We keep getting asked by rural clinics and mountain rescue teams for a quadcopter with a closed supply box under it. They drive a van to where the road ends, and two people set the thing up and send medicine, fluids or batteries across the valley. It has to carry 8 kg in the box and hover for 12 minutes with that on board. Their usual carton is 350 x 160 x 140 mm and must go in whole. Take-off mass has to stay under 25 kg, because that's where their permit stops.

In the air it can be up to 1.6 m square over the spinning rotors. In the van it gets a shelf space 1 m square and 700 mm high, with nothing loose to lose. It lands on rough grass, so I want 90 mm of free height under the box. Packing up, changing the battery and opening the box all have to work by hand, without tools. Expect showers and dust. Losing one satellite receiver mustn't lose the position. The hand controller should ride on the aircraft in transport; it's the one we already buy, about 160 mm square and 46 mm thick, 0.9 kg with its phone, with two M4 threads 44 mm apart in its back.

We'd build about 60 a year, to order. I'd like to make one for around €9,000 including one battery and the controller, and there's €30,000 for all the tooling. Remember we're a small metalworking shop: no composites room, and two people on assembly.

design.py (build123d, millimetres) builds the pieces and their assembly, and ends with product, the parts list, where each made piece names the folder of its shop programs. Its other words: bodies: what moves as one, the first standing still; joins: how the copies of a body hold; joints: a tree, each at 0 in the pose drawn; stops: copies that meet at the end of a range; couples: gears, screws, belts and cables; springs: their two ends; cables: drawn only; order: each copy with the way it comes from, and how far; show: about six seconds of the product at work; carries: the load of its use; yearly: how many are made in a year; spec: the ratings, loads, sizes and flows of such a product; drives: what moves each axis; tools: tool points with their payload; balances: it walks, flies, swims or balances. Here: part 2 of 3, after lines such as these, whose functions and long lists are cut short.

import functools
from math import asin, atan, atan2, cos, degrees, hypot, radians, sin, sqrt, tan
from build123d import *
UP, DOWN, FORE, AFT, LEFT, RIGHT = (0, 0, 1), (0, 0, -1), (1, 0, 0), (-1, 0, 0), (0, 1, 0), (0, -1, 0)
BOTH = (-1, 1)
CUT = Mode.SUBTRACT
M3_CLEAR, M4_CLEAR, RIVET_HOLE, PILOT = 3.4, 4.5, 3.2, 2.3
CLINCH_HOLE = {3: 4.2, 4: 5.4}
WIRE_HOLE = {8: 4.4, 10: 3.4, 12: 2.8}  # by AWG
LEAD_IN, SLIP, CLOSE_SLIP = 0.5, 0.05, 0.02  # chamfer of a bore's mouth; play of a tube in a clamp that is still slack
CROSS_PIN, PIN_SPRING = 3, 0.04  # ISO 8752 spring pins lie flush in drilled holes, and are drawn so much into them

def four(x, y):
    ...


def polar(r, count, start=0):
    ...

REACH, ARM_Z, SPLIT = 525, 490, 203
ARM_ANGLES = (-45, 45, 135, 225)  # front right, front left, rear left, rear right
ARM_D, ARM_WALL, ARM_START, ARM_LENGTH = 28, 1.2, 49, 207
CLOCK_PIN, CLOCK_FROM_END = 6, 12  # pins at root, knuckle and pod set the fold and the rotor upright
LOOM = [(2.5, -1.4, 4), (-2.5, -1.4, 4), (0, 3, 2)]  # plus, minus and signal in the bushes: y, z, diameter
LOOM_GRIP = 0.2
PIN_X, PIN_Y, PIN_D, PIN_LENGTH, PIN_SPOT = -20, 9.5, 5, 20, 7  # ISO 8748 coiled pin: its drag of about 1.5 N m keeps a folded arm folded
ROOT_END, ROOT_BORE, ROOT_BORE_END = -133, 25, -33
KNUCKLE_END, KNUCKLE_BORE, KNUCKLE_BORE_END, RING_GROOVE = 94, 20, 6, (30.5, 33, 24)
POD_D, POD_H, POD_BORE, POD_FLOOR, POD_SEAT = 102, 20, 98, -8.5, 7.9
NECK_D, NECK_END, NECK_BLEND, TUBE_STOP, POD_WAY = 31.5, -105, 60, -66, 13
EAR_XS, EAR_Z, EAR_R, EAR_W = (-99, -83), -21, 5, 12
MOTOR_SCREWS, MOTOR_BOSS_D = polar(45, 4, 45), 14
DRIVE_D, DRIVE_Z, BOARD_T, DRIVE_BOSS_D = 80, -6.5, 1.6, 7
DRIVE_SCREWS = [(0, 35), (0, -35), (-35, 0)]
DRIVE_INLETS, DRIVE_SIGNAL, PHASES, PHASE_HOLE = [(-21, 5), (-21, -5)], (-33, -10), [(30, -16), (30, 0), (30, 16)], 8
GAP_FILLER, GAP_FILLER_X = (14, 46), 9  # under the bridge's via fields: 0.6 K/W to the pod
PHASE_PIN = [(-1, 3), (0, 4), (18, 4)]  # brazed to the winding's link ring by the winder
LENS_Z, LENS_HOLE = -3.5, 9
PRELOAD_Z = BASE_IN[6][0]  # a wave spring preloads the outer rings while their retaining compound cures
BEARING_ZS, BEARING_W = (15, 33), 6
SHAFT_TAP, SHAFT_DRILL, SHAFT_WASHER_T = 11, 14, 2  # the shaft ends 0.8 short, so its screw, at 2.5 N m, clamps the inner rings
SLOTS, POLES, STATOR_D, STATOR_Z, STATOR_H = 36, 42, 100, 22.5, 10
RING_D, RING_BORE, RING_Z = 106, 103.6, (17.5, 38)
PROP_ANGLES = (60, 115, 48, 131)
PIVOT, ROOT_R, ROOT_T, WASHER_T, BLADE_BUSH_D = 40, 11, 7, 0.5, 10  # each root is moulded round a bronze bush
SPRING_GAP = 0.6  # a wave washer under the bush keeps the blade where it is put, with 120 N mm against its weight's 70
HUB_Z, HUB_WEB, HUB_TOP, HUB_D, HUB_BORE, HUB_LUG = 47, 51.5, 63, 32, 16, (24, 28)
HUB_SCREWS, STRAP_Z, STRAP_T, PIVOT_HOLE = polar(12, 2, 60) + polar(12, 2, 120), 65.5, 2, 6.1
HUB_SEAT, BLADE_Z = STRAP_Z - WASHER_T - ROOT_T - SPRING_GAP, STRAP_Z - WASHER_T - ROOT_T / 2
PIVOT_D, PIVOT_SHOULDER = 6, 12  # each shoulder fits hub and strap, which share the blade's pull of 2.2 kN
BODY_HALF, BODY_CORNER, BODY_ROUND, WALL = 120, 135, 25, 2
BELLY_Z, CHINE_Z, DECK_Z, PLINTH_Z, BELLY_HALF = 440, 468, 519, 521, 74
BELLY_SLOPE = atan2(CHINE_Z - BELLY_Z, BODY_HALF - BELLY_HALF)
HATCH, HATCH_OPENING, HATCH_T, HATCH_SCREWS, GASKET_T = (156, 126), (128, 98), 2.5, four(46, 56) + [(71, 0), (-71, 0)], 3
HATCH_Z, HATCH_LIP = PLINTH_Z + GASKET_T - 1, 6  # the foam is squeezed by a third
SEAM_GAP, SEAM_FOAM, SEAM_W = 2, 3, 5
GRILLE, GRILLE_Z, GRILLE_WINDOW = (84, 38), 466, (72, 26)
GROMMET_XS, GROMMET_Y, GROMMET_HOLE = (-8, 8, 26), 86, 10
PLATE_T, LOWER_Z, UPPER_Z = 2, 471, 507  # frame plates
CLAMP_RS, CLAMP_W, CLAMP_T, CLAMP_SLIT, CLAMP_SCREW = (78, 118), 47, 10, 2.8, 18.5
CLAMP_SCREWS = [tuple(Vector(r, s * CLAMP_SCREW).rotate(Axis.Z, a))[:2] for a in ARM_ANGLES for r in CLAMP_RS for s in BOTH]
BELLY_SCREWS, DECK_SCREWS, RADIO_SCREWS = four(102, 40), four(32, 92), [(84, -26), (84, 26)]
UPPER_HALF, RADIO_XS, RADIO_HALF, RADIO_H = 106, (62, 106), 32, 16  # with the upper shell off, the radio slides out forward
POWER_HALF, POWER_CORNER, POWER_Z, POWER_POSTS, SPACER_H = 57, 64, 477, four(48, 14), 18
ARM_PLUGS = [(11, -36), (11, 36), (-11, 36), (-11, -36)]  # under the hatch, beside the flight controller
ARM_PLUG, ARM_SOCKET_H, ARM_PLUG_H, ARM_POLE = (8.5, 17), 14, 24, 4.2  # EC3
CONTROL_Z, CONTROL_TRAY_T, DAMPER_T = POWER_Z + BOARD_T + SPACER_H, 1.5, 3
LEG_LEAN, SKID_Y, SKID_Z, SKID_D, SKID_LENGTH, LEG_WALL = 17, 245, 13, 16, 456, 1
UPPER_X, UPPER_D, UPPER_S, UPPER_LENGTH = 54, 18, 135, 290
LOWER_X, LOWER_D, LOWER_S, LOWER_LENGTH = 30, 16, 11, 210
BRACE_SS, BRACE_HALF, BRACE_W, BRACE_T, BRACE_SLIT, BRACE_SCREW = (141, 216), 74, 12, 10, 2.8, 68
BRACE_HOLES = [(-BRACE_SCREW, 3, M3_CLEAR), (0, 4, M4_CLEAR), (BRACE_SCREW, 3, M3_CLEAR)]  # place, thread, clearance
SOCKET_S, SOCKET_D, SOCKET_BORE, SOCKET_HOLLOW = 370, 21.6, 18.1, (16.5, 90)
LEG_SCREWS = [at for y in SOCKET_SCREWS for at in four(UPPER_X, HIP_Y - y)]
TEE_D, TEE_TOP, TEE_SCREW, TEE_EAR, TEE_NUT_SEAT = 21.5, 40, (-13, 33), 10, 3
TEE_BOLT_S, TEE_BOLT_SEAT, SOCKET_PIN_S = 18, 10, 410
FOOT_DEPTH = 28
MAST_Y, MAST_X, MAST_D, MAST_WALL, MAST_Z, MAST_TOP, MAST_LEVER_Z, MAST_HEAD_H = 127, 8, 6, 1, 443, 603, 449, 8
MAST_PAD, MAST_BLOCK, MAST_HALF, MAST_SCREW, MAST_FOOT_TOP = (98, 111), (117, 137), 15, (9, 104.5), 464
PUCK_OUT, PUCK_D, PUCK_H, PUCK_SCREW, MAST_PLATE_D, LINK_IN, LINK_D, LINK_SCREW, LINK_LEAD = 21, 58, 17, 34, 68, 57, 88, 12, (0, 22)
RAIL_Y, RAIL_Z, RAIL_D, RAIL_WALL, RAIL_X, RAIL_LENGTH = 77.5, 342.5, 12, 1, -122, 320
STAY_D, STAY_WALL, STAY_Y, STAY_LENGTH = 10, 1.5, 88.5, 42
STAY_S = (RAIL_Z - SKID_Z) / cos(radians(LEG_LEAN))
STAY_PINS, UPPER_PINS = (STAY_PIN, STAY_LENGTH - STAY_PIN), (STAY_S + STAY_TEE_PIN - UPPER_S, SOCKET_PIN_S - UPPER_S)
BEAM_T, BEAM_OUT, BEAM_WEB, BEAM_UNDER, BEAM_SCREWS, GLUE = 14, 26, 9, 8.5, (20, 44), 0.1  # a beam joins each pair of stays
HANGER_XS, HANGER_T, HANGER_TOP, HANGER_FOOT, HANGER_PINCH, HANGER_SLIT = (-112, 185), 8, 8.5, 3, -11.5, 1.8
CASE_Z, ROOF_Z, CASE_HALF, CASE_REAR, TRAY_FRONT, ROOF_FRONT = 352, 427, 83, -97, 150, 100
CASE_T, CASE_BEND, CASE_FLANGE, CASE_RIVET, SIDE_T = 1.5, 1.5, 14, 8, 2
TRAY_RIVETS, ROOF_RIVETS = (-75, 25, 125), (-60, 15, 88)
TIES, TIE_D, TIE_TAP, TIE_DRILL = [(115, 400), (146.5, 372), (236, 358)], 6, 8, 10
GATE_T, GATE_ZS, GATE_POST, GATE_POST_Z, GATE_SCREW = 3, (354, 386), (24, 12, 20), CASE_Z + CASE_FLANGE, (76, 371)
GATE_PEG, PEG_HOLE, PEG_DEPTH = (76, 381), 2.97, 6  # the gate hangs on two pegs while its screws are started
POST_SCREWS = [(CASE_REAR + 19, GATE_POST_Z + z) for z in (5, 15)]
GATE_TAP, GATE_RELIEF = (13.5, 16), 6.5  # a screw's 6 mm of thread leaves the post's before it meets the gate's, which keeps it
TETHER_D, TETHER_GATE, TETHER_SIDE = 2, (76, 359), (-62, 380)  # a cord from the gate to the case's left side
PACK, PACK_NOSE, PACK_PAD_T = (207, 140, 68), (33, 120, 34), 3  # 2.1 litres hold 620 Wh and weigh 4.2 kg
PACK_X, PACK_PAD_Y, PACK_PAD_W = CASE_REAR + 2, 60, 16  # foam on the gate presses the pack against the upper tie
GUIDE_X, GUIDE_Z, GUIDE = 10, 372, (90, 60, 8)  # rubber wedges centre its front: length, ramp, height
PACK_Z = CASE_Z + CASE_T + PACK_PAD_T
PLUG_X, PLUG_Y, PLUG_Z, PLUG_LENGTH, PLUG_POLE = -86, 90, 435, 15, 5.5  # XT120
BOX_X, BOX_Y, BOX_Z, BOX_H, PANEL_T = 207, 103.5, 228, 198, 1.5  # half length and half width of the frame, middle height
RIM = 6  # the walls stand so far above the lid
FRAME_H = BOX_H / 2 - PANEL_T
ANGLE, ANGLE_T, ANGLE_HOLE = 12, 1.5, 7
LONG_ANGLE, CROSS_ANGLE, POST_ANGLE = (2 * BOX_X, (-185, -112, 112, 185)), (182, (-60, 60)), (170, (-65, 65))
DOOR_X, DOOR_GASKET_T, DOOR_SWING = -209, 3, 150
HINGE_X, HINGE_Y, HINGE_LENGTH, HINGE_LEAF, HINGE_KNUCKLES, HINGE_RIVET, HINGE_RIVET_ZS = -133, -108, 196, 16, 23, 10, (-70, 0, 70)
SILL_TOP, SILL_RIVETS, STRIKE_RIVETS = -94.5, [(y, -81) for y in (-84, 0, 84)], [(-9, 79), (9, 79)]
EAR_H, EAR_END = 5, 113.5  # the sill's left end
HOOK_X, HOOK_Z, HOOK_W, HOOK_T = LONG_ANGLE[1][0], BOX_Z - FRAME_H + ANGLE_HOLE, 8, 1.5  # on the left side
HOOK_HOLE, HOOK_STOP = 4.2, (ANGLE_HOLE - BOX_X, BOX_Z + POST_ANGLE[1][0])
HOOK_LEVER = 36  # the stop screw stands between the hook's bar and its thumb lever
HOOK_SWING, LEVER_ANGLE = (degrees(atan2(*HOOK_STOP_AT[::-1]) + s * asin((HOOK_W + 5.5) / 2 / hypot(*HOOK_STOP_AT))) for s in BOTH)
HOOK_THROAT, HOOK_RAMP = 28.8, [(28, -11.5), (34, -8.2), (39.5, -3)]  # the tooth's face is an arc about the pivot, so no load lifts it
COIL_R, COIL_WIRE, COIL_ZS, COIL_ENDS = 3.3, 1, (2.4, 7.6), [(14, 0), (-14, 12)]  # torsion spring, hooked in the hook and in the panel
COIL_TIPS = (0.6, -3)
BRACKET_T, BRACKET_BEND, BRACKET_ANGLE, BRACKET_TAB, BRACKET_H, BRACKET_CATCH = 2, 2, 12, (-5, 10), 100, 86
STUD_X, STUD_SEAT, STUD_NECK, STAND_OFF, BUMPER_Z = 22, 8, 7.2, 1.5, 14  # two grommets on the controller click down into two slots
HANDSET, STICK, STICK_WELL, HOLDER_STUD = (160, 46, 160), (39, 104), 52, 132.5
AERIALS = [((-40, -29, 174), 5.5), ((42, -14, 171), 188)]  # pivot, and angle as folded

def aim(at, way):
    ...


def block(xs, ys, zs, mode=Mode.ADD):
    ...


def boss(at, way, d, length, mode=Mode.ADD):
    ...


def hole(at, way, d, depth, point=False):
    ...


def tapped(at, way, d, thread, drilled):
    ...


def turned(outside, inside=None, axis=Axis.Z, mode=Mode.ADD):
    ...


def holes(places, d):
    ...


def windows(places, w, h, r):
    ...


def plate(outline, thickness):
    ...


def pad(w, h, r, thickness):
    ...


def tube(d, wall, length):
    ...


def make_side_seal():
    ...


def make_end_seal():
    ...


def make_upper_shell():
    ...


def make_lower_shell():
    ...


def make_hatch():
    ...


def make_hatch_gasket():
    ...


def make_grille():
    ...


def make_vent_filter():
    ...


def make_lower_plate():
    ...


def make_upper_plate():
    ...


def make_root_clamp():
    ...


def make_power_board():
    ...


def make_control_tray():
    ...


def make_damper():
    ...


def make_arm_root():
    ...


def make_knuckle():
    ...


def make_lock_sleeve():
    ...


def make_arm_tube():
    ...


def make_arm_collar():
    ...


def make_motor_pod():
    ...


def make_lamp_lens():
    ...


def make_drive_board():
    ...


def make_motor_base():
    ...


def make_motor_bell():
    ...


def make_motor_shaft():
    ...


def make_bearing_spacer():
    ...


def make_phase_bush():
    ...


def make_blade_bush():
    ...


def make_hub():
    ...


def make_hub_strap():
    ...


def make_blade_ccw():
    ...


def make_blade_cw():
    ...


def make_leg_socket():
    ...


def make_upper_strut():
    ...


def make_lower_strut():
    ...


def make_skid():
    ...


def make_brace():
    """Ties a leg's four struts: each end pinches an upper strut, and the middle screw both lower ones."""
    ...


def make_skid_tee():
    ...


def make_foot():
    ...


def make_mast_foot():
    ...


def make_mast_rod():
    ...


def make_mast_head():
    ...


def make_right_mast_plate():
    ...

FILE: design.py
def gate_post(side):
    """Screwed inside the case's side, clear of the pack."""
    length, w, h = GATE_POST
    with BuildPart() as p:
        block((CASE_REAR, CASE_REAR + length), (side * (CASE_HALF - w), side * CASE_HALF), (GATE_POST_Z, GATE_POST_Z + h))
        tapped((CASE_REAR, side * GATE_SCREW[0], GATE_SCREW[1]), FORE, 4, *GATE_TAP)
        hole((CASE_REAR, side * GATE_SCREW[0], GATE_SCREW[1]), FORE, M4_CLEAR, GATE_RELIEF)
        hole((CASE_REAR, side * GATE_PEG[0], GATE_PEG[1]), FORE, PEG_HOLE, PEG_DEPTH + 1, point=True)
        for x, z in POST_SCREWS:
            hole((x, side * CASE_HALF, z), (0, -side, 0), 3, w)
    return p.part


def make_right_gate_post():
    return gate_post(-1)


def make_left_gate_post():
    return gate_post(1)


def make_gate():
    with BuildSketch() as s:
        with Locations((0, sum(GATE_ZS) / 2)):
            RectangleRounded(2 * (CASE_HALF + SIDE_T), GATE_ZS[1] - GATE_ZS[0], 3)
        for (y, z), d in ((GATE_SCREW, 4), (GATE_PEG, M3_CLEAR)):  # tapped M4 for the captive screws
            holes([(y, z), (-y, z)], d)
        holes([TETHER_GATE], TETHER_D)
    return plate(s, GATE_T)


def make_gate_pad():
    return pad(20, 20, 2, PACK_PAD_T)


def make_pack_pad():
    return pad(PACK_X + PACK[0] - CASE_REAR, PACK_PAD_W, 3, PACK_PAD_T)  # a runner from the mouth of the case


def make_pack_guide():
    (length, ramp, high), reach = GUIDE, CASE_HALF - PACK[1] / 2 + 0.2
    with BuildSketch() as s:
        Polygon((0, 0), (length, 0), (length, reach), (ramp, reach), (0, 2), align=None)
    return plate(s, high)


def make_controller_bracket():
    """A tab on the upper brace, and a back that leans less than the leg."""
    with BuildPart() as p:
        block((-BRACE_HALF, BRACE_HALF), (0, BRACKET_T), BRACKET_TAB)
        revolve(p.faces().sort_by(Axis.Z)[-1], Axis((0, -BRACKET_BEND, BRACKET_TAB[1]), FORE), BRACKET_ANGLE)
        with BuildSketch(Plane(BRACKET_BACK * Plane.XZ.location)):
            Polygon((-BRACE_HALF, 0), (BRACE_HALF, 0), (BRACE_HALF, 10), (STUD_X + 12, BRACKET_H), (-STUD_X - 12, BRACKET_H), (-BRACE_HALF, 10), align=None)
            with Locations([(s * STUD_X, BRACKET_CATCH) for s in BOTH]):
                Circle(STUD_SEAT / 2, mode=CUT)
                flank = [(STUD_NECK / 2, 0), (STUD_NECK / 2, 3), (STUD_SEAT / 2 + 2.5, BRACKET_H - BRACKET_CATCH)]
                Polygon(*flank, *[(-x, y) for x, y in flank[::-1]], align=None, mode=CUT)
            holes([(0, 42)], 44)
        extrude(amount=-BRACKET_T)
        for x, _, d in BRACE_HOLES:
            hole((x, 0, 0), LEFT, d, BRACKET_T)
    return p.part


# ================================================================ supply box
def corner_angle(length, screws):
    with BuildPart() as p:
        with BuildSketch(Plane.YZ):
            Polygon((0, 0), (ANGLE, 0), (ANGLE, ANGLE_T), (ANGLE_T, ANGLE_T), (ANGLE_T, ANGLE), (0, ANGLE), align=None)
        extrude(amount=length / 2, both=True)
        for x in screws:
            hole((x, ANGLE_HOLE, 0), UP, CLINCH_HOLE[3], ANGLE_T)
            hole((x, 0, ANGLE_HOLE), LEFT, CLINCH_HOLE[3], ANGLE_T)
    return p.part


def make_long_angle():
    return corner_angle(*LONG_ANGLE)


def make_cross_angle():
    return corner_angle(*CROSS_ANGLE)


def make_post_angle():
    with BuildPart() as p:
        add(corner_angle(*POST_ANGLE))
        hole((0, ANGLE_HOLE, 0), UP, RIVET_HOLE, ANGLE_T)
        hole((0, 0, ANGLE_HOLE), LEFT, RIVET_HOLE, ANGLE_T)
    return p.part


def make_box_lid():
    with BuildSketch() as s:
        RectangleRounded(2 * BOX_X, 2 * BOX_Y, 1)
        holes(LID_SCREWS, M3_CLEAR)
    return plate(s, PANEL_T)


def make_box_floor():
    return make_box_lid()


def side_panel(x0, x1, screws, rivets, *others):
    with BuildSketch() as s:
        with Locations(((x0 + x1) / 2, RIM / 2)):
            RectangleRounded(x1 - x0, BOX_H + RIM, 1)
        for places, d in ((screws, M3_CLEAR), (rivets, RIVET_HOLE), *others):
            holes(places, d)
    return plate(s, PANEL_T)


def make_left_panel():
    (u, v), z = COIL_ENDS[1], HOOK_Z - BOX_Z
    return side_panel(-BOX_X, BOX_X, LEFT_SCREWS, [CORNER_RIVET], ([(HOOK_X, z)], HOOK_HOLE), ([(HOOK_X - u, z + v)], COIL_WIRE + 0.5))


def make_right_panel():
    return side_panel(HINGE_X + 0.5, BOX_X, RIGHT_SCREWS, [(HINGE_X + HINGE_RIVET, z) for z in HINGE_RIVET_ZS] + [CORNER_RIVET])


def make_door_strip():
    return side_panel(DOOR_X, HINGE_X - 0.5, STRIP_SCREWS, [(HINGE_X - HINGE_RIVET, z) for z in HINGE_RIVET_ZS])


def make_corner_strip():
    low, high, edge, heel = -BOX_H / 2, BOX_H / 2 + RIM, BOX_X - 2 * ANGLE_HOLE, LONG_ANGLE[1][-1] - 5
    with BuildSketch() as s:
        Polygon((heel, low), (BOX_X, low), (BOX_X, high), (heel, high), (heel, high - 20), (edge, high - 20), (edge, low + 24), (heel, low + 16), align=None)
        fillet(s.vertices(), 2)
        holes(CORNER_SCREWS, M3_CLEAR)
        holes([CORNER_RIVET], RIVET_HOLE)
    return plate(s, PANEL_T)


def make_front_panel():
    half = BOX_Y + PANEL_T
    with BuildSketch() as s:
        with Locations((0, RIM / 2)):
            RectangleRounded(2 * half, BOX_H + RIM, 1)
        with Locations((-half + 1, 49)):  # a grip ear
            Circle(13)
        with Locations([(side * half, 5 - BOX_H / 2) for side in BOTH]):
            Circle(5.5)
        holes(FRONT_SCREWS, M3_CLEAR)
    return plate(s, PANEL_T)


def make_door_panel():
    with BuildSketch() as s:
        with Locations((0, RIM / 2)):
            RectangleRounded(2 * (BOX_Y + PANEL_T), BOX_H + RIM, 1)
        holes(DOOR_SCREWS, M3_CLEAR)
        holes(SILL_RIVETS + STRIKE_RIVETS, RIVET_HOLE)
    return plate(s, PANEL_T)


def make_door_sill():
    with BuildSketch() as s:
        with Locations((-3, SILL_TOP - 4)):
            RectangleRounded(2 * BOX_Y + 8, 8, 2)
        with Locations((EAR_END, SILL_TOP)):  # the hook drops over its left end
            RectangleRounded(20, EAR_H, 1, align=(Align.MAX, Align.MAX))
        with Locations([(y, z - 7) for y, z in SILL_RIVETS]):
            RectangleRounded(12, 26, 4)
        Polygon((-32, SILL_TOP - 7), (-14, SILL_TOP - 26), (14, SILL_TOP - 26), (32, SILL_TOP - 7), align=None)
        windows([(0, SILL_TOP - 15)], 8, 12, 3.5)
        holes(SILL_RIVETS, RIVET_HOLE)
    return plate(s, PANEL_T)


def make_door_gasket():
    with BuildSketch() as s:
        Rectangle(2 * BOX_Y - 2, 2 * FRAME_H - 2)
        windows([(-6, 0)], 2 * BOX_Y, 2 * FRAME_H - 12, 2)  # soft open-cell foam, squeezed 33%; the hinge side is open
    return plate(s, DOOR_GASKET_T)


def make_door_hook():
    half, (_, tip), (nose, _) = HOOK_W / 2, HOOK_RAMP[0], HOOK_RAMP[-1]
    with BuildSketch() as s:
        Polygon((20, tip), *HOOK_RAMP, (nose, 0), (20, 0), align=None)
        Circle(HOOK_THROAT, mode=CUT)
        Polygon((0, -half), (nose - half, -half), (nose, 0), (nose - half, half), (0, half), align=None)
        with PolarLocations(HOOK_LEVER / 2, 1, LEVER_ANGLE):
            SlotOverall(HOOK_LEVER, HOOK_W)
        Circle(5.5)
        Circle(HOOK_HOLE / 2, mode=CUT)
        holes(COIL_ENDS[:1], COIL_WIRE + 0.5)
    return plate(s, HOOK_T)


def make_strike():
    with BuildSketch() as s:
        RectangleRounded(30, 12, 2)
        holes([(y, 0) for y, _ in STRIKE_RIVETS], RIVET_HOLE)
    return plate(s, PANEL_T)


# ================================================================ bought parts
def key_socket(top, flats, depth):
    with BuildSketch(Plane.XY.offset(top)) as s:
        RegularPolygon(flats / 2, 6, major_radius=False)
    extrude(s.sketch, -depth, mode=CUT)


def button_screw(d, length):
    with BuildPart() as p:
        turned([(-length, 0.77 * d), (0.12 * d - length, d), (0, d), (0, 1.9 * d), (0.08 * d, 1.9 * d), (0.35 * d, 1.45 * d), (0.55 * d, 0.85 * d)])
        key_socket(0.55 * d, {3: 2, 4: 2.5, 5: 3}[d], 0.33 * d)
    return p.part


def cap_screw(d, length):
    head, flats = {3: (5.5, 2.5), 4: (7, 3)}[d]
    with BuildPart() as p:
        turned([(-length, 0.77 * d), (0.12 * d - length, d), (0, d), (0, head), (0.9 * d, head), (d, 0.9 * head)])
        key_socket(d, flats, 0.55 * d)
    return p.part


def tapping_screw():
    with BuildPart() as p:
        turned([(-9.5, 0.6), (-7.2, 2.9), (0, 2.9), (0, 5.5), (1.4, 5.5), (2.4, 3.6)])
    return p.part


def shoulder_screw(d, shoulder, thread, length, head, high):
    with BuildPart() as p:
        turned([(-shoulder - length, thread), (-shoulder, thread), (-shoulder, d), (0, d), (0, head), (high - 0.5, head), (high, head - 1)])
        key_socket(high, d / 2, high / 2)
    return p.part


def thumb_screw(d, length, head, high, neck=0):
    shank = [(-neck, d), (-neck, 0.75 * d), (0, 0.75 * d)] if neck else [(0, d)]
    with BuildPart() as p:
        turned([(-length, d), *shank, (0, 2 * d), (high / 3, 2 * d), (high / 3, head), (high - 0.5, head), (high, head - 1)])
        for x, y in polar(head / 2 + 0.2, 12):
            hole((x, y, high / 3), UP, head / 8, high)
    return p.part


def make_clamp_lever():
    with BuildPart() as p:
        turned([(-20, 4), (0, 4), (0, 9), (9, 9), (10, 8)])
        with BuildSketch(Plane.XY.offset(4)):
            with Locations((0, -10)):
                SlotOverall(20, 5.5, rotation=90)
        extrude(amount=5)
        key_socket(10, 3, 2)
    return p.part


def clinch_nut(d, body, high):
    with BuildPart() as p:
        turned([(-0.9, CLINCH_HOLE[d]), (0, CLINCH_HOLE[d]), (0, body), (high, body)], [(-0.9, d), (high, d)])
    return p.part


def insert(d, length):
    with BuildPart() as p:
        turned([(-length, d + 1), (0, d + 1)], [(-length, d), (0, d)])
    return p.part


def make_lock_nut():
    with BuildPart() as p:
        with BuildSketch():
            RegularPolygon(2.75, 6, major_radius=False)
        extrude(amount=2.4)
        turned([(2.4, 5.2), (4, 4.4)])
        hole((0, 0, 0), UP, 3, 4)
    return p.part


def make_hex_spacer():
    with BuildPart() as p:
        with BuildSketch():
            RegularPolygon(2.75, 6, major_radius=False)
        extrude(amount=SPACER_H)
        boss((0, 0, 0), DOWN, 3, 6)
        hole((0, 0, SPACER_H), DOWN, 3, 7)
    return p.part


def make_o_ring():
    with BuildPart() as p:
        Torus(RING_GROOVE[2] / 2 + 0.9, 0.9)
    return p.part


def dowel(d, length):
    with BuildPart() as p:
        turned([(0, 0.8 * d), (d / 10, d), (length - d / 10, d), (length, 0.8 * d)])
    return p.part


def spring_pin(d, length):
    with BuildPart() as p:
        turned([(0, 0.9 * d), (LEAD_IN, d + PIN_SPRING), (length - LEAD_IN, d + PIN_SPRING), (length, 0.9 * d)], [(0, 0.6 * d), (length, 0.6 * d)])
    return p.part


def make_hook_spring():
    with BuildPart() as p:
        turned([(z, 2 * COIL_R + 1.2 * COIL_WIRE) for z in COIL_ZS], [(z, 2 * COIL_R - 1.2 * COIL_WIRE) for z in COIL_ZS])
        for end, z, tip, side in zip(COIL_ENDS, (COIL_ZS[0] + 0.6, COIL_ZS[1] - 0.6), COIL_TIPS, BOTH):
            end = Vector(end)
            start = (end.normalized() * COIL_R).rotate(Axis.Z, side * (90 - degrees(asin(COIL_R / end.length))))
            boss(start + (0, 0, z), end - start, COIL_WIRE, (end - start).length)
            boss(end + (0, 0, tip), UP, 1.1 * COIL_WIRE, z + 0.6 - tip)
    return p.part


def make_bumper():
    with BuildPart() as p:
        turned([(-STAND_OFF, 6.7), (0, 8)])
    return p.part


def rivet(grip):
    with BuildPart() as p:
        turned([(-grip - 1.8, 1), (-grip - 1.2, 3.8), (-grip, 5.2), (-grip, 3), (0, 3), (0, 5.2), (1.2, 3.8), (1.8, 1)])
    return p.part


def grommet(bore, seat, wall):
    lip = seat + 3
    with BuildPart() as p:
        turned([(-wall - 1.5, lip), (-wall, lip), (-wall, seat), (0, seat), (0, lip), (1.5, lip)], [(-wall - 1.5, bore), (1.5, bore)])
    return p.part


def loom_bush(outline):
    """A rubber insert with a tight hole for each of an arm's three leads."""
    with BuildPart() as p:
        turned(outline)
        for y, z, d in LOOM:
            hole((z, y, 2), DOWN, d - LOOM_GRIP, 30)
    return p.part


def make_cable_clamp():
    return loom_bush([(-10, ROOT_BORE - 1), (-9, ROOT_BORE + 0.2), (0, ROOT_BORE + 0.2), (0, ROOT_BORE + 2), (1.5, ROOT_BORE + 2)])


def make_pod_grommet():
    return loom_bush([(-19.5, POD_WAY + 3), (-18, POD_WAY + 3), (-18, POD_WAY + 0.2), (0, POD_WAY + 0.2), (0, POD_WAY + 3), (1.5, POD_WAY + 3)])


def arm_connector(z0, z1):
    """The board's or the lead's half; one square and one round side key them."""
    with BuildPart() as p:
        with BuildSketch(Plane.XY.offset(z0)) as s:
            Rectangle(*ARM_PLUG)
            fillet(s.vertices().group_by(Axis.Y)[0], 4)
        extrude(amount=z1 - z0)
        for side in BOTH:
            boss((0, side * ARM_POLE, ARM_SOCKET_H), DOWN, 6, 8, Mode.ADD if z0 else CUT)
    return p.part


def make_phase_socket():
    top = DRIVE_Z + BOARD_T
    with BuildPart() as p:
        turned([(DRIVE_Z, WIRE_HOLE[10] - 0.1), (top, WIRE_HOLE[10] - 0.1), (top, 5.5), (5, 5.5)])
        hole((0, 0, 5), DOWN, 4, 8)
    return p.part


def make_phase_pin():
    with BuildPart() as p:
        turned(PHASE_PIN)
    return p.part


def make_stator():
    with BuildPart() as p:
        with BuildSketch(Plane.XY.offset(STATOR_Z)):
            Circle(37)
            with PolarLocations(42.5, SLOTS):
                Rectangle(13, 3)
            with PolarLocations(STATOR_D / 2 - 0.9, SLOTS):
                Rectangle(1.6, 6.6)
            Circle(32, mode=CUT)
        extrude(amount=STATOR_H)
        turned([(23, 35), (26, 35), (26, 65), (29, 65), (29, 35), (33, 35)], [(23, 30), (33, 30)])  # its carrier
        with PolarLocations(25, 8):
            hole((0, 0, 20), UP, 12, 15)
    return p.part


def make_winding():
    with BuildPart() as p:
        with Locations((0, 0, STATOR_Z + STATOR_H / 2)):
            with PolarLocations(42.6, SLOTS):
                Box(10, 6, STATOR_H + 6)
                Box(10, 3, STATOR_H, mode=CUT)
        turned([(18, 78), (20.5, 78)], [(18, 58), (20.5, 58)])  # the ring that links the coils
    return p.part


def make_magnet_ring():
    with BuildPart() as p:
        turned([(z, RING_D) for z in RING_Z], [(z, RING_BORE) for z in RING_Z])
        with Locations((0, 0, STATOR_Z + STATOR_H / 2)):
            with PolarLocations(STATOR_D / 2 + 1.2, POLES):
                Box(1.6, 6, STATOR_H + 2)
    return p.part


def make_flight_controller():
    with BuildPart() as p:
        with BuildSketch():
            RectangleRounded(64, 42, 4)
        extrude(amount=17)
        chamfer(p.faces().sort_by(Axis.Z)[-1].edges(), 1.5)
        with Locations([(x, s * 21, 6) for x in (-22, -8, 8, 22) for s in BOTH]):  # keyed sockets
            Box(9, 4, 5, mode=CUT)
    return p.part


def make_radio():
    with BuildPart() as p:
        block(RADIO_XS, (-RADIO_HALF, RADIO_HALF), (-RADIO_H, 0))
        fillet(p.edges().filter_by(Axis.Z), 3)
        with Locations([(sum(RADIO_XS) / 2, y, -RADIO_H) for y in range(-24, 25, 6)]):
            Box(32, 3, 5, mode=CUT)
        for x, y in RADIO_SCREWS:
            hole((x, y, 0), DOWN, 3, 6)
    return p.part


def make_satellite_antenna():
    with BuildPart() as p:
        boss((0, -PUCK_OUT, 0), UP, PUCK_D, PUCK_H)
        fillet(p.faces().sort_by(Axis.Z)[-1].edges(), 8)
        for y in (0, -PUCK_SCREW):
            hole((0, y, 0), UP, 3, 7)
    return p.part


def make_link_antenna():
    with BuildPart() as p:
        turned([(0, 44), (3.5, LINK_D), (4.5, LINK_D), (8, 60), (9, 24)])
        for s in BOTH:
            hole((0, s * LINK_SCREW, 0), UP, 3, 6)
    return p.part


def make_battery():
    (length, w, h), (nose, nose_w, nose_h) = PACK, PACK_NOSE
    middle = h - nose_h / 2
    with BuildPart() as p:
        block((0, length), (-w / 2, w / 2), (0, h))
        fillet(p.edges().filter_by(Axis.X), 5)
        chamfer(p.faces().sort_by(Axis.X)[-1].edges(), 4)
        with BuildSketch(Plane.YZ):
            with Locations((0, middle)):
                RectangleRounded(nose_w, nose_h, 2.5)
        extrude(amount=-nose)
        with Locations((-nose, 0, h - nose_h), (-nose, 0, h)):  # finger grips
            Box(30, 76, 6, mode=CUT)
        block((-nose, 0.6 - nose), (-26, 40), (middle - 9, middle + 9), CUT)
        with Locations([(-nose, y, middle) for y in (4, 13, 22, 31)]):  # charge lamps
            Box(3, 5, 8, mode=CUT)
        boss((0.6 - nose, -13, middle), AFT, 10, 0.5)  # switches the pack on
    return p.part


def pack_connector(way):
    """One half of the plug pair; the bevelled edge keys it, and the pins stand within a shroud."""
    with BuildPart() as p:
        block((0, way * PLUG_LENGTH), (-5, 5), (-10.5, 10.5))
        chamfer(p.edges().filter_by(Axis.X).group_by(Axis.Z)[-1], 2)
        with BuildSketch(Plane.YZ):
            RectangleRounded(7.6, 18.6, 3)
        extrude(amount=10, mode=CUT if way > 0 else Mode.ADD)
        for s in BOTH:
            boss((10, 0, s * PLUG_POLE), AFT, 4.5, 8, Mode.ADD if way > 0 else CUT)
    return p.part


def hinge_leaf(side):
    """The leaf toward +x or -x, with every other knuckle; the fixed leaf carries the pin."""
    pitch, face = HINGE_LENGTH / HINGE_KNUCKLES, -BOX_Y - PANEL_T - HINGE_Y
    with BuildPart() as p:
        block((side * 3.2, side * HINGE_LEAF), (face - 1.5, face), (-HINGE_LENGTH / 2, HINGE_LENGTH / 2))
        with Locations([(0, 0, (k + 0.5) * pitch - HINGE_LENGTH / 2) for k in range(side < 0, HINGE_KNUCKLES, 2)]):
            Cylinder(2.8, pitch - 0.2)
            with Locations((side * 2, face - 0.85)):
                Box(3.6, 1.3, pitch - 0.2)
        Cylinder(1 if side > 0 else 1.05, HINGE_LENGTH - 0.2, mode=Mode.ADD if side > 0 else CUT)
        for z in HINGE_RIVET_ZS:
            hole((side * HINGE_RIVET, 0, z), LEFT, RIVET_HOLE, 5)
    return p.part


def make_magnet_catch():
    with BuildPart() as p:  # sits in the top rear angle
        block((ANGLE_T, 11), (-14, 14), (-ANGLE_T, -24))
        block((BOX_X + DOOR_X + PANEL_T, ANGLE_T), (-5, 5), (-ANGLE - 1, -24))
    return p.part


def make_handset():
    (w, t, h), paddle = HANDSET, aerial()
    with BuildPart() as p:
        with BuildSketch(Plane.XZ):
            with Locations((0, h / 2)):
                RectangleRounded(w, h, 40)
        extrude(amount=t)
        fillet(p.faces().sort_by(Axis.Y)[0].edges(), 13)
        fillet(p.faces().sort_by(Axis.Y)[-1].edges(), 9)
        with BuildSketch(Plane.XZ.offset(t - 14.5)):  # the seam between its two shells
            with Locations((0, h / 2)):
                Rectangle(w + 2, h + 2)
                RectangleRounded(w - 2, h - 2, 39, mode=CUT)
        extrude(amount=1, mode=CUT)
        for s in BOTH:
            hole((s * STICK[0], -t, STICK[1]), LEFT, STICK_WELL, 10)
            hole((s * STICK[0], 7 - t, STICK[1]), LEFT, STICK_WELL + 4, 3)
            hole((s * 18, -t, 58), LEFT, 21, 1.5)  # power and return buttons
            boss((s * 18, 1.5 - t, 58), RIGHT, 16, 4)
            boss((s * 60, -16, h - 14), RIGHT, 24, 10)  # thumb wheels
            boss((s * 68, -12, h - 24), (s, 0, 0.5), 3.5, 16)  # mode switches
        with BuildSketch(Plane.YZ.offset(w / 2), Plane.YZ.offset(-w / 2)):  # grips
            with Locations((-20, 78)):
                RectangleRounded(20, 100, 8)
        extrude(amount=1.2, both=True, mode=CUT)
        with BuildSketch(Plane.XZ.offset(t)):  # the port cover
            with Locations((0, h - 6)):
                RectangleRounded(62, 18, 6)
        extrude(amount=-4, mode=CUT)
        for (x, y, z), angle in AERIALS:
            boss((x, y, z - 2), DOWN, 11, z - h + 2)
            add(Pos(x, y, z) * Rot(0, angle, 0) * paddle)
        hole((0, -t, HOLDER_STUD), LEFT, 5, 10)
        for s in BOTH:
            hole((s * STUD_X, 0, BRACKET_CATCH), RIGHT, 4, 10)
    return p.part


def make_stick():
    with BuildPart() as p:
        turned([(0, STICK_WELL + 4), (3, STICK_WELL + 4), (3, 36), (7, 29), (10, 16), (10.5, 4), (20, 4), (20, 8), (30, 9), (31, 6)])
    return p.part


def aerial():
    with BuildPart() as p:
        for x, w, t in ((0, 10, 7), (132, 13, 4)):
            with BuildSketch(Plane.YZ.offset(x)):
                RectangleRounded(w, t, 1.8)
        loft()
        boss((0, -6, 0), LEFT, 8, 12)
    return p.part


def make_phone_holder():
    with BuildPart() as p:
        with BuildSketch(Plane.YZ):
            Polygon((0, 128), (0, 137), (-22, 137), (-38, 119), (-51, 119), (-51, 94), (-48, 94), (-48, 115), (-40, 115), (-40, 1), (-48, 1),
                    (-48, -1), (-36, -1), (-36, 108), (-19, 128), align=None)
        extrude(amount=7, both=True)
        boss((0, 0, HOLDER_STUD), LEFT, 5, 9)
        block((-33, 33), (-40, -36), (40, 62))
        for s in BOTH:
            block((s * 31, s * 34), (-48, -36), (40, 62))
            block((s * 29, s * 34), (-49.5, -48), (40, 62))
    return p.part


def make_phone():
    return pad(62, 114, 5, 8)


# ================================================================ where every copy stands
ARMS = [Pos(0, 0, ARM_Z) * Rot(0, 0, a) for a in ARM_ANGLES]
FOLDS = [arm * Pos(SPLIT, 0, 0) for arm in ARMS]
MOTORS = [arm * Pos(REACH, 0, 0) for arm in ARMS]
ROTORS = [Pos(motor.position) * Rot(0, 0, a) for motor, a in zip(MOTORS, PROP_ANGLES)]
PIVOTS = [rotor * Rot(0, 0, a) * Pos(PIVOT, 0, 0) for rotor in ROTORS for a in (0, 180)]
SIDES = [Rot(0, 0, 0), Rot(0, 0, 180)]  # right, left
LEGS = [side * Pos(0, -SKID_Y, SKID_Z) * Rot(-LEG_LEAN, 0, 0) for side in SIDES]
BRACES = [leg * Pos(0, 0, s) for leg in LEGS for s in BRACE_SS]
BRACE_FACES = [at * Pos(0, -BRACE_W - BRACKET_T * (k == 1), 0) for k, at in enumerate(BRACES)]
TEES = [leg * Pos(s * LOWER_X, 0, 0) for leg in LEGS for s in BOTH]
MASTS = [side * Pos(0, -MAST_Y, MAST_TOP) for side in SIDES]
ALONG_X, OUTWARD, ACROSS = Rot(0, 90, 0), Rot(90, 0, 0), Plane.YZ.location
RAIL_FRAME = Location(Plane((0, -RAIL_Y, RAIL_Z), x_dir=RIGHT, z_dir=AFT))  # x outboard, y up
STAYS = [side * Pos(s * UPPER_X, 0, 0) * RAIL_FRAME * Pos(STAY_Y - RAIL_Y, 0, 0) * ALONG_X for side in SIDES for s in BOTH]
STRUTS = [leg * Pos(s * UPPER_X, 0, UPPER_S) for leg in LEGS for s in BOTH]
HANGERS = [Pos(x, 0, 0) * side * RAIL_FRAME for side in SIDES for x in HANGER_XS]
GROMMET_Z = BELLY_Z + (GROMMET_Y - BELLY_HALF) * tan(BELLY_SLOPE)
GROMMETS = [aim((x, s * GROMMET_Y, GROMMET_Z), (0, s * sin(BELLY_SLOPE), -cos(BELLY_SLOPE))) for s in BOTH for x in GROMMET_XS]
TRAY_NUTS = [place for y in BEAM_SCREWS for place in four(UPPER_X, y)]

CASE_RIVETS = [(x, CASE_Z + CASE_RIVET) for x in TRAY_RIVETS] + [(x, ROOF_Z - CASE_RIVET) for x in ROOF_RIVETS]
BRACKET_BACK = Pos(0, -BRACKET_BEND, BRACKET_TAB[1]) * Rot(BRACKET_ANGLE, 0, 0) * Pos(0, BRACKET_BEND, 0)
STOWED = BRACE_FACES[1] * BRACKET_BACK * Pos(0, -STAND_OFF, 0)

BOX_OUT, BOX_TOP = BOX_Y + PANEL_T, BOX_Z + BOX_H / 2
LID_SCREWS = [(x, s * (BOX_Y - ANGLE_HOLE)) for s in BOTH for x in LONG_ANGLE[1]] + four(BOX_X - ANGLE_HOLE, CROSS_ANGLE[1][1])
LEFT_SCREWS = [(x, s * (FRAME_H - ANGLE_HOLE)) for s in BOTH for x in LONG_ANGLE[1]] + four(BOX_X - ANGLE_HOLE, POST_ANGLE[1][1])
RIGHT_SCREWS = [(x, z) for x, z in LEFT_SCREWS if x > HINGE_X]
CORNER_SCREWS, CORNER_RIVET = [(x, z) for x, z in LEFT_SCREWS if x >= LONG_ANGLE[1][-1]], (BOX_X - ANGLE_HOLE, 0)
FRONT_SCREWS = four(CROSS_ANGLE[1][1], FRAME_H - ANGLE_HOLE) + four(BOX_Y - ANGLE_HOLE, POST_ANGLE[1][1])
STRIP_SCREWS = [(DOOR_X + ANGLE_HOLE, z) for z in POST_ANGLE[1]]
DOOR_SCREWS = [(ANGLE_HOLE - BOX_Y, z) for z in POST_ANGLE[1]]
HOOK = Location(Plane((HOOK_X, BOX_OUT, HOOK_Z), x_dir=AFT, z_dir=LEFT))


def on(frames, *places):
    return [frame * place for frame in frames for place in places]


def level(points, z, way=UP):
    return [aim((x, y, z), way) for x, y in points]


def corner(at, leg_a, leg_b):
    return Location(Plane(at, x_dir=Vector(leg_a).cross(Vector(leg_b)), z_dir=leg_b))


AT = {
    "Lower plate": [Pos(0, 0, LOWER_Z)],
    "Upper plate": [Pos(0, 0, UPPER_Z)],
    "Root clamp": on(ARMS, *[Pos(r, 0, 0) * ACROSS for r in CLAMP_RS]),
    "Clamp screw": level(CLAMP_SCREWS, UPPER_Z + PLATE_T),
    "Clamp nut": level(CLAMP_SCREWS, LOWER_Z, DOWN),
    "Lower shell": [Pos()],
    "Upper shell": [Pos()],
    "Tapping screw": level(BELLY_SCREWS + four(*MAST_SCREW), LOWER_Z + PLATE_T),
    "Side seal": on(SIDES, Pos(0, 0, ARM_Z + SEAM_GAP / 2 - SEAM_FOAM)),
    "End seal": on(SIDES, Pos(0, 0, ARM_Z + SEAM_GAP / 2 - SEAM_FOAM)),
    "Deck washer": level(DECK_SCREWS, UPPER_Z + PLATE_T + WALL),
    "Deck screw": level(DECK_SCREWS, UPPER_Z + PLATE_T + WALL + 0.5),
    "Deck nut": level(DECK_SCREWS, UPPER_Z, DOWN),
    "Hatch": [Pos(0, 0, HATCH_Z)],
    "Hatch gasket": [Pos(0, 0, PLINTH_Z)],
    "Hatch insert": level(HATCH_SCREWS, PLINTH_Z),
    "Hatch screw": level(HATCH_SCREWS, HATCH_Z + HATCH_T),
    "Grille": [Pos(BODY_HALF, 0, GRILLE_Z) * ACROSS],
    "Vent filter": [Pos(BODY_HALF - WALL, 0, GRILLE_Z) * ACROSS],
    "Grommet": GROMMETS[:2] + GROMMETS[3:],
    "Lead grommet": GROMMETS[2:3],
    "Standoff": level(POWER_POSTS, LOWER_Z),
    "Power board": [Pos(0, 0, POWER_Z)],
    "Arm socket": [Pos(x, y, POWER_Z + BOARD_T) * SIDES[x < 0] for x, y in ARM_PLUGS],
    "Arm plug": [Pos(x, y, POWER_Z + BOARD_T) * SIDES[x < 0] for x, y in ARM_PLUGS],
    "Hex spacer": level(POWER_POSTS, POWER_Z + BOARD_T),
    "Control tray": [Pos(0, 0, CONTROL_Z)],
    "Tray screw": level(POWER_POSTS, CONTROL_Z + CONTROL_TRAY_T),
    "Damper": [Pos(0, 0, CONTROL_Z + CONTROL_TRAY_T)],
    "Flight controller": [Pos(0, 0, CONTROL_Z + CONTROL_TRAY_T + DAMPER_T)],
    "Radio": [Pos(0, 0, UPPER_Z)],
    "Radio screw": level(RADIO_SCREWS, UPPER_Z + PLATE_T),
    "Arm root": FOLDS,
    "Root cable clamp": on(FOLDS, Pos(ROOT_END, 0, 0) * Rot(0, -90, 0)),
    "Clock pin": on(ARMS, Pos(CLAMP_RS[0], 0, ROOT_BORE / 2), aim((SPLIT + ARM_START + CLOCK_FROM_END, ARM_D / 2 - 0.1, 0), RIGHT),
                    aim((REACH + TUBE_STOP - CLOCK_FROM_END, NECK_D / 2 - 0.1, 0), RIGHT)),
    "Arm collar": on(ARMS, Pos(BODY_CORNER, 0, 0) * ALONG_X),
    "Fold pin": on(FOLDS, Pos(PIN_X, PIN_Y, -PIN_LENGTH / 2)),
    "Knuckle": FOLDS,
    "Sleeve ring": on(FOLDS, Pos(sum(RING_GROOVE[:2]) / 2, 0, 0) * ALONG_X),
    "Lock sleeve": FOLDS,
    "Arm tube": on(FOLDS, Pos(ARM_START, 0, 0) * ALONG_X),
    "Motor pod": MOTORS,
    "Pod grommet": on(MOTORS, Pos(TUBE_STOP, 0, 0) * Rot(0, -90, 0)),
    "Pod screw": on(MOTORS, *[aim((x, EAR_W / 2, EAR_Z), LEFT) for x in EAR_XS]),
    "Lamp lens": on(MOTORS, Pos(POD_D / 2 - 3, 0, LENS_Z) * ALONG_X),
    "Thermal pad": on(MOTORS, Pos(GAP_FILLER_X, 0, POD_FLOOR)),
    "Drive board": on(MOTORS, Pos(0, 0, DRIVE_Z)),
    "Drive screw": on(MOTORS, *level(DRIVE_SCREWS, DRIVE_Z + BOARD_T)),
    "Motor base": MOTORS,
    "Phase bush": on(MOTORS, *level(PHASES, 0)),
    "Phase socket": on(MOTORS, *level(PHASES, 0)),
    "Phase pin": on(MOTORS, *level(PHASES, 0)),
    "Motor screw": on(MOTORS, *level(MOTOR_SCREWS, -POD_H / 2, DOWN)),
    "Stator": MOTORS,
    "Winding": MOTORS,
    "Bearing outer": on(MOTORS, *[Pos(0, 0, z) for z in BEARING_ZS]),
    "Bearing inner": on(ROTORS, *[Pos(0, 0, z) for z in BEARING_ZS]),
    "Bearing spacer": on(ROTORS, Pos(0, 0, BEARING_ZS[0] + BEARING_W)),
    "Bearing spring": on(MOTORS, Pos(0, 0, PRELOAD_Z)),
    "Magnet ring": ROTORS,
    "Motor bell": ROTORS,
    "Motor shaft": ROTORS,
    "Shaft washer": on(ROTORS, Pos(0, 0, BEARING_ZS[0] - SHAFT_WASHER_T)),
    "Shaft screw": on(ROTORS, aim((0, 0, BEARING_ZS[0] - SHAFT_WASHER_T), DOWN)),
    "Hub": ROTORS,
    "Hub screw": on(ROTORS, *level(HUB_SCREWS, HUB_WEB)),
    "Hub strap": on(ROTORS, Pos(0, 0, STRAP_Z)),
    "Blade washer": on(PIVOTS, Pos(0, 0, STRAP_Z - WASHER_T)),
    "Blade ring": on(PIVOTS, Pos(0, 0, HUB_SEAT)),
    "Blade spring": on(PIVOTS, Pos(0, 0, HUB_SEAT)),
    "Blade bush": on(PIVOTS, Pos(0, 0, BLADE_Z)),
    "Blade screw": on(PIVOTS, Pos(0, 0, STRAP_Z + STRAP_T)),
    "Blade CCW": on(PIVOTS[0:2] + PIVOTS[4:6], Pos(0, 0, BLADE_Z)),
    "Blade CW": on(PIVOTS[2:4] + PIVOTS[6:8], Pos(0, 0, BLADE_Z)),
    "Leg socket": on(LEGS, *[Pos(s * UPPER_X, 0, SOCKET_S) for s in BOTH]),
    "Leg screw": level(LEG_SCREWS, LOWER_Z + PLATE_T),
    "Upper strut": STRUTS,
    "Tee pin": on(STRUTS, Pos(-12, 0, UPPER_PINS[0]) * ALONG_X),
    "Socket pin": on(STRUTS, Pos(-11, 0, UPPER_PINS[1]) * ALONG_X),
    "Lower strut": on(TEES, Pos(0, 0, LOWER_S)),
    "Brace": BRACES,
    "Brace screw": on(BRACE_FACES, *[Pos(s * BRACE_SCREW, 0, 0) * OUTWARD for s in BOTH]),
    "Brace bolt": on(BRACE_FACES[0::2], OUTWARD),
    "Clamp lever": on(BRACE_FACES[1::2] + on(SIDES, Pos(0, -MAST_BLOCK[1], MAST_LEVER_Z)), OUTWARD),
    "Skid tee": TEES,
    "Tee screw": on(TEES, aim((-TEE_EAR / 2, *TEE_SCREW), AFT)),
    "Tee nut": on(TEES, Pos(TEE_NUT_SEAT, *TEE_SCREW) * ALONG_X),
    "Tee bolt": on(TEES, aim((-TEE_BOLT_SEAT, 0, TEE_BOLT_S), AFT)),
    "Tee bolt nut": on(TEES, Pos(TEE_BOLT_SEAT, 0, TEE_BOLT_S) * ALONG_X),
    "Skid": on(LEGS, Pos(-SKID_LENGTH / 2, 0, 0) * ALONG_X),
    "Foot": on(LEGS, *[aim((s * (SKID_LENGTH / 2 - FOOT_DEPTH), 0, 0), (s, 0, 0)) for s in BOTH]),
    "Mast foot": SIDES,
    "Mast insert": on(SIDES, aim((0, -MAST_BLOCK[0], MAST_LEVER_Z), LEFT)),
    "Mast rod": on(SIDES, *[Pos(s * MAST_X, -MAST_Y, MAST_Z) for s in BOTH]),
    "Mast head": MASTS,
    "Right mast plate": MASTS[:1],
    "Left mast plate": MASTS[1:],
    "Satellite antenna": on(MASTS, Pos(0, 0, PLATE_T)),
    "Mast screw": on(MASTS, aim((0, 0, -MAST_HEAD_H), DOWN)),
    "Antenna thumb screw": on(MASTS, aim((0, -PUCK_SCREW, 0), DOWN)),
    "Link antenna": [MASTS[1] * Pos(0, LINK_IN, PLATE_T)],
    "Link screw": on(MASTS[1:], *[aim((0, LINK_IN + s * LINK_SCREW, 0), DOWN) for s in BOTH]),
    "Stay tee": on(LEGS, *[Pos(s * UPPER_X, 0, STAY_S) for s in BOTH]),
    "Stay": STAYS,
    "Stay pin": on(STAYS, *[Pos(-BEAM_T / 2, 0, z) * ALONG_X for z in STAY_PINS]),
    "Rail beam": [Pos(s * UPPER_X, RAIL_Y, 0) * RAIL_FRAME for s in BOTH],
    "Rail": [Pos(RAIL_X, s * RAIL_Y, RAIL_Z) * ALONG_X for s in BOTH],
    "Beam screw": level(TRAY_NUTS, CASE_Z - BEAM_WEB, DOWN),
    "Case nut": level(TRAY_NUTS, CASE_Z + CASE_T),
    "Case tray": [Pos(0, 0, CASE_Z)],
    "Case roof": [Pos(0, 0, ROOF_Z) * Rot(180, 0, 0)],
    "Case side": [Pos(0, y, 0) * OUTWARD for y in (-CASE_HALF, CASE_HALF + SIDE_T)],
    "Case rivet": [aim((x, s * (CASE_HALF + SIDE_T), z), (0, s, 0)) for s in BOTH for x, z in CASE_RIVETS],
    "Case tie": [Pos(x, 0, z) * OUTWARD for x, z in TIES],
    "Case screw": [aim((x, s * (CASE_HALF + SIDE_T), z), (0, s, 0)) for s in BOTH for x, z in TIES + POST_SCREWS],
    "Gate peg": [aim((CASE_REAR + PEG_DEPTH, s * GATE_PEG[0], GATE_PEG[1]), AFT) for s in BOTH],
    "Right gate post": [Pos()],
    "Left gate post": [Pos()],
    "Gate": [Pos(CASE_REAR - GATE_T, 0, 0) * ACROSS],
    "Gate screw": [aim((CASE_REAR - GATE_T, s * GATE_SCREW[0], GATE_SCREW[1]), AFT) for s in BOTH],
    "Gate pad": [Pos(CASE_REAR, s * (PACK[1] / 2 - 12), GATE_SCREW[1]) * ACROSS for s in BOTH],
    "Pack pad": [Pos((CASE_REAR + PACK_X + PACK[0]) / 2, s * PACK_PAD_Y, CASE_Z + CASE_T) for s in BOTH],
    "Pack guide": [Pos(GUIDE_X, 0, GUIDE_Z) * Rot(a, 0, 0) * Pos(0, -CASE_HALF, -GUIDE[2] / 2) for a in (0, 180)],
    "Battery": [Pos(PACK_X, 0, PACK_Z)],
    "Battery socket": [Pos(PLUG_X, s * PLUG_Y, PLUG_Z) for s in BOTH],
    "Battery plug": [Pos(PLUG_X, s * PLUG_Y, PLUG_Z) for s in BOTH],
    "Box hanger": HANGERS,
    "Pinch screw": on(HANGERS, aim((HANGER_PINCH, HANGER_TOP, 0), LEFT)),
    "Hanger screw": level([at for at in LID_SCREWS if at[0] in HANGER_XS], BOX_TOP + HANGER_FOOT),
    "Long angle": [corner((0, a * BOX_Y, BOX_Z + b * FRAME_H), (0, -a, 0), (0, 0, -b)) for b in BOTH for a in BOTH],
    "Cross angle": [corner((a * BOX_X, 0, BOX_Z + b * FRAME_H), (-a, 0, 0), (0, 0, -b)) for b in BOTH for a in BOTH],
    "Post angle": [corner((x, b * BOX_Y, BOX_Z), AFT if x > 0 else FORE, (0, -b, 0)) for x, b in ((BOX_X, -1), (BOX_X, 1), (-BOX_X, 1), (DOOR_X, -1))],
    "Box lid": [Pos(0, 0, BOX_Z + FRAME_H)],
    "Box floor": [Pos(0, 0, BOX_TOP - BOX_H)],
    "Left panel": [Pos(0, BOX_OUT, BOX_Z) * OUTWARD],
    "Right panel": [Pos(0, -BOX_Y, BOX_Z) * OUTWARD],
    "Front panel": [Pos(BOX_X, 0, BOX_Z) * ACROSS],
    "Lid screw": level([at for at in LID_SCREWS if at[0] not in HANGER_XS], BOX_TOP),
    "Floor screw": level(LID_SCREWS, BOX_TOP - BOX_H, DOWN),
    "Left screw": [aim((x, BOX_OUT, BOX_Z + z), LEFT) for x, z in LEFT_SCREWS
                   if (x, z) not in CORNER_SCREWS and (x, BOX_Z + z) not in ((HOOK_X, HOOK_Z), HOOK_STOP)],
    "Right screw": [aim((x, -BOX_OUT, BOX_Z + z), RIGHT) for x, z in RIGHT_SCREWS if (x, z) not in CORNER_SCREWS],
    "Corner strip": [Pos(0, y, BOX_Z) * OUTWARD for y in (-BOX_OUT, BOX_OUT + PANEL_T)],
    "Corner screw": [aim((x, s * (BOX_OUT + PANEL_T), BOX_Z + z), (0, s, 0)) for s in BOTH for x, z in CORNER_SCREWS],
    "Corner rivet": [aim((CORNER_RIVET[0], s * (BOX_OUT + PANEL_T), BOX_Z), (0, s, 0)) for s in BOTH],
    "Front screw": [aim((BOX_X + PANEL_T, y, BOX_Z + z), FORE) for y, z in FRONT_SCREWS],
    "Fixed leaf": [Pos(HINGE_X, HINGE_Y, BOX_Z)],
    "Door leaf": [Pos(HINGE_X, HINGE_Y, BOX_Z)],
    "Hinge rivet": [aim((HINGE_X + s * HINGE_RIVET, -BOX_Y, BOX_Z + z), LEFT) for s in BOTH for z in HINGE_RIVET_ZS],
    "Door strip": [Pos(0, -BOX_Y, BOX_Z) * OUTWARD],
    "Door panel": [Pos(DOOR_X - PANEL_T, 0, BOX_Z) * ACROSS],
    "Door sill": [Pos(DOOR_X - 2 * PANEL_T, 0, BOX_Z) * ACROSS],
    "Door gasket": [Pos(DOOR_X, 0, BOX_Z) * ACROSS],
    "Door screw": [aim((DOOR_X - PANEL_T, y, BOX_Z + z), AFT) for y, z in DOOR_SCREWS] + [aim((x, -BOX_OUT, BOX_Z + z), RIGHT) for x, z in STRIP_SCREWS],
    "Door rivet": [aim((DOOR_X, y, BOX_Z + z), FORE) for y, z in SILL_RIVETS] + [aim((DOOR_X + PANEL_T, y, BOX_Z + z), FORE) for y, z in STRIKE_RIVETS],
    "Strike": [Pos(DOOR_X, 0, BOX_Z + STRIKE_RIVETS[0][1]) * ACROSS],
    "Magnet catch": [Pos(-BOX_X, 0, BOX_Z + FRAME_H)],
    "Hook washer": [HOOK],
    "Door hook": [HOOK * Pos(0, 0, 0.8)],
    "Hook spring": [HOOK],
    "Hook screw": [HOOK * Pos(0, 0, COIL_ZS[1] + 0.3)],
    "Hook stop": [aim((HOOK_STOP[0], BOX_OUT, HOOK_STOP[1]), LEFT)],
    "Controller bracket": BRACE_FACES[1:2],
    "Handset": [STOWED],
    "Stud grommet": [STOWED * aim((s * STUD_X, STAND_OFF + BRACKET_T, BRACKET_CATCH), LEFT) for s in BOTH],
    "Handset stud": [STOWED * aim((s * STUD_X, 2 * STAND_OFF + BRACKET_T, BRACKET_CATCH), LEFT) for s in BOTH],
    "Bracket bumper": [STOWED * aim((0, STAND_OFF, BUMPER_Z), LEFT)],
    "Stick": [STOWED * Pos(s * STICK[0], 10 - HANDSET[1], STICK[1]) * OUTWARD for s in BOTH],
    "Phone holder": [STOWED * Pos(0, -HANDSET[1], 0)],
    "Phone": [STOWED * Pos(0, -HANDSET[1] - 40, 58) * OUTWARD],
}
ANGLES = {"Long angle": LONG_ANGLE, "Cross angle": CROSS_ANGLE, "Post angle": POST_ANGLE}
for name, (_, xs) in ANGLES.items():
    AT[f"{name} nut"] = on(AT[name], *[aim((x, *at), to) for x in xs for at, to in (((ANGLE_HOLE, ANGLE_T), UP), ((ANGLE_T, ANGLE_HOLE), LEFT))])


def placed(name, piece):
    return [at * piece for at in AT[name]]


if __name__ == "__main__":
    assembly = Compound(children=[
        *placed("Lower plate", make_lower_plate()),  # Lower plate
        *placed("Upper plate", make_upper_plate()),  # Upper plate
        *placed("Root clamp", make_root_clamp()),  # Root clamp
        *placed("Clamp screw", button_screw(4, 40)),  # Clamp screw
        *placed("Clamp nut", clinch_nut(4, 7.9, 2)),  # Clamp nut
        *placed("Lower shell", make_lower_shell()),  # Lower shell
        *placed("Upper shell", make_upper_shell()),  # Upper shell
        *placed("Tapping screw", tapping_screw()),  # Tapping screw
        *placed("Side seal", make_side_seal()),  # Side seal
        *placed("End seal", make_end_seal()),  # End seal
        *placed("Deck washer", tube(7, 1.9, 0.5)),  # Deck washer
        *placed("Deck screw", button_screw(3, 6)),  # Deck screw
        *placed("Deck nut", clinch_nut(3, 6.3, 1.5)),  # Deck nut
        *placed("Hatch", make_hatch()),  # Hatch
        *placed("Hatch gasket", make_hatch_gasket()),  # Hatch gasket
        *placed("Hatch insert", insert(3, 4)),  # Hatch insert
        *placed("Hatch screw", button_screw(3, 8)),  # Hatch screw
        *placed("Grille", make_grille()),  # Grille
        *placed("Vent filter", make_vent_filter()),  # Vent filter
        *placed("Grommet", grommet(6, GROMMET_HOLE, WALL)),  # Grommet
        *placed("Lead grommet", grommet(2, GROMMET_HOLE, WALL)),  # Lead grommet
        *placed("Standoff", tube(4.2, 0.6, 6)),  # Standoff
        *placed("Power board", make_power_board()),  # Power board
        *placed("Arm socket", arm_connector(0, ARM_SOCKET_H)),  # Arm socket
        *placed("Arm plug", arm_connector(ARM_SOCKET_H, ARM_PLUG_H)),  # Arm plug
        *placed("Hex spacer", make_hex_spacer()),  # Hex spacer
        *placed("Control tray", make_control_tray()),  # Control tray
        *placed("Tray screw", button_screw(3, 6)),  # Tray screw
        *placed("Damper", make_damper()),  # Damper
        *placed("Flight controller", make_flight_controller()),  # Flight controller
        *placed("Radio", make_radio()),  # Radio
        *placed("Radio screw", button_screw(3, 6)),  # Radio screw
        *placed("Arm root", make_arm_root()),  # Arm root
        *placed("Root cable clamp", make_cable_clamp()),  # Root cable clamp
        *placed("Arm collar", make_arm_collar()),  # Arm collar
        *placed("Fold pin", spring_pin(PIN_D, PIN_LENGTH)),  # Fold pin
        *placed("Clock pin", spring_pin(CROSS_PIN, CLOCK_PIN)),  # Clock pin
        *placed("Knuckle", make_knuckle()),  # Knuckle
        *placed("Sleeve ring", make_o_ring()),  # Sleeve ring
        *placed("Lock sleeve", make_lock_sleeve()),  # Lock sleeve
        *placed("Arm tube", make_arm_tube()),  # Arm tube
        *placed("Motor pod", make_motor_pod()),  # Motor pod
        *placed("Pod grommet", make_pod_grommet()),  # Pod grommet
        *placed("Pod screw", button_screw(4, 12)),  # Pod screw
        *placed("Lamp lens", make_lamp_lens()),  # Lamp lens
        *placed("Thermal pad", pad(*GAP_FILLER, 2, DRIVE_Z - POD_FLOOR + 0.25)),  # Thermal pad
        *placed("Drive board", make_drive_board()),  # Drive board
        *placed("Drive screw", button_screw(3, 5)),  # Drive screw
        *placed("Motor base", make_motor_base()),  # Motor base
        *placed("Phase bush", make_phase_bush()),  # Phase bush
        *placed("Phase socket", make_phase_socket()),  # Phase socket
        *placed("Phase pin", make_phase_pin()),  # Phase pin
        *placed("Motor screw", button_screw(4, 25)),  # Motor screw
        *placed("Stator", make_stator()),  # Stator
        *placed("Winding", make_winding()),  # Winding
        *placed("Bearing outer", tube(24, 4, BEARING_W)),  # Bearing outer
        *placed("Bearing inner", tube(15.8, 1.9, BEARING_W)),  # Bearing inner
        *placed("Bearing spacer", make_bearing_spacer()),  # Bearing spacer
        *placed("Bearing spring", tube(23.7, 1.85, BEARING_ZS[1] - PRELOAD_Z)),  # Bearing spring
        *placed("Magnet ring", make_magnet_ring()),  # Magnet ring
        *placed("Motor bell", make_motor_bell()),  # Motor bell
        *placed("Motor shaft", make_motor_shaft()),  # Motor shaft
        *placed("Shaft washer", tube(15, 4.85, SHAFT_WASHER_T)),  # Shaft washer
        *placed("Shaft screw", button_screw(5, 12)),  # Shaft screw
        *placed("Hub", make_hub()),  # Hub
        *placed("Hub screw", button_screw(3, 10)),  # Hub screw
        *placed("Hub strap", make_hub_strap()),  # Hub strap
        *placed("Blade washer", tube(20, 6.95, WASHER_T)),  # Blade washer
        *placed("Blade ring", tube(20, 4.9, WASHER_T)),  # Blade ring
        *placed("Blade spring", tube(9.8, 1.7, SPRING_GAP)),  # Blade spring
        *placed("Blade bush", make_blade_bush()),  # Blade bush
        *placed("Blade screw", shoulder_screw(5.98, PIVOT_SHOULDER, 5, 9.5, 10, 4.5)),  # Blade screw
        *placed("Blade CCW", make_blade_ccw()),  # Blade CCW
        *placed("Blade CW", make_blade_cw()),  # Blade CW
        *placed("Leg socket", make_leg_socket()),  # Leg socket
        *placed("Leg screw", cap_screw(4, 10)),  # Leg screw
        *placed("Upper strut", make_upper_strut()),  # Upper strut
        *placed("Tee pin", spring_pin(CROSS_PIN, 24)),  # Tee pin
        *placed("Socket pin", spring_pin(CROSS_PIN, 22)),  # Socket pin
        *placed("Lower strut", make_lower_strut()),  # Lower strut
        *placed("Brace", make_brace()),  # Brace
        *placed("Brace screw", button_screw(3, 20)),  # Brace screw
        *placed("Brace bolt", button_screw(4, 20)),  # Brace bolt
        *placed("Clamp lever", make_clamp_lever()),  # Clamp lever
        *placed("Skid tee", make_skid_tee()),  # Skid tee
        *placed("Tee screw", button_screw(3, 12)),  # Tee screw
        *placed("Tee nut", make_lock_nut()),  # Tee nut
        *placed("Tee bolt", button_screw(3, 25)),  # Tee bolt
        *placed("Tee bolt nut", make_lock_nut()),  # Tee bolt nut
        *placed("Skid", make_skid()),  # Skid
        *placed("Foot", make_foot()),  # Foot
        *placed("Mast foot", make_mast_foot()),  # Mast foot
        *placed("Mast insert", insert(4, 6)),  # Mast insert
        *placed("Mast rod", make_mast_rod()),  # Mast rod
        *placed("Mast head", make_mast_head()),  # Mast head
        *placed("Right mast plate", make_right_mast_plate()),  # Right mast plate
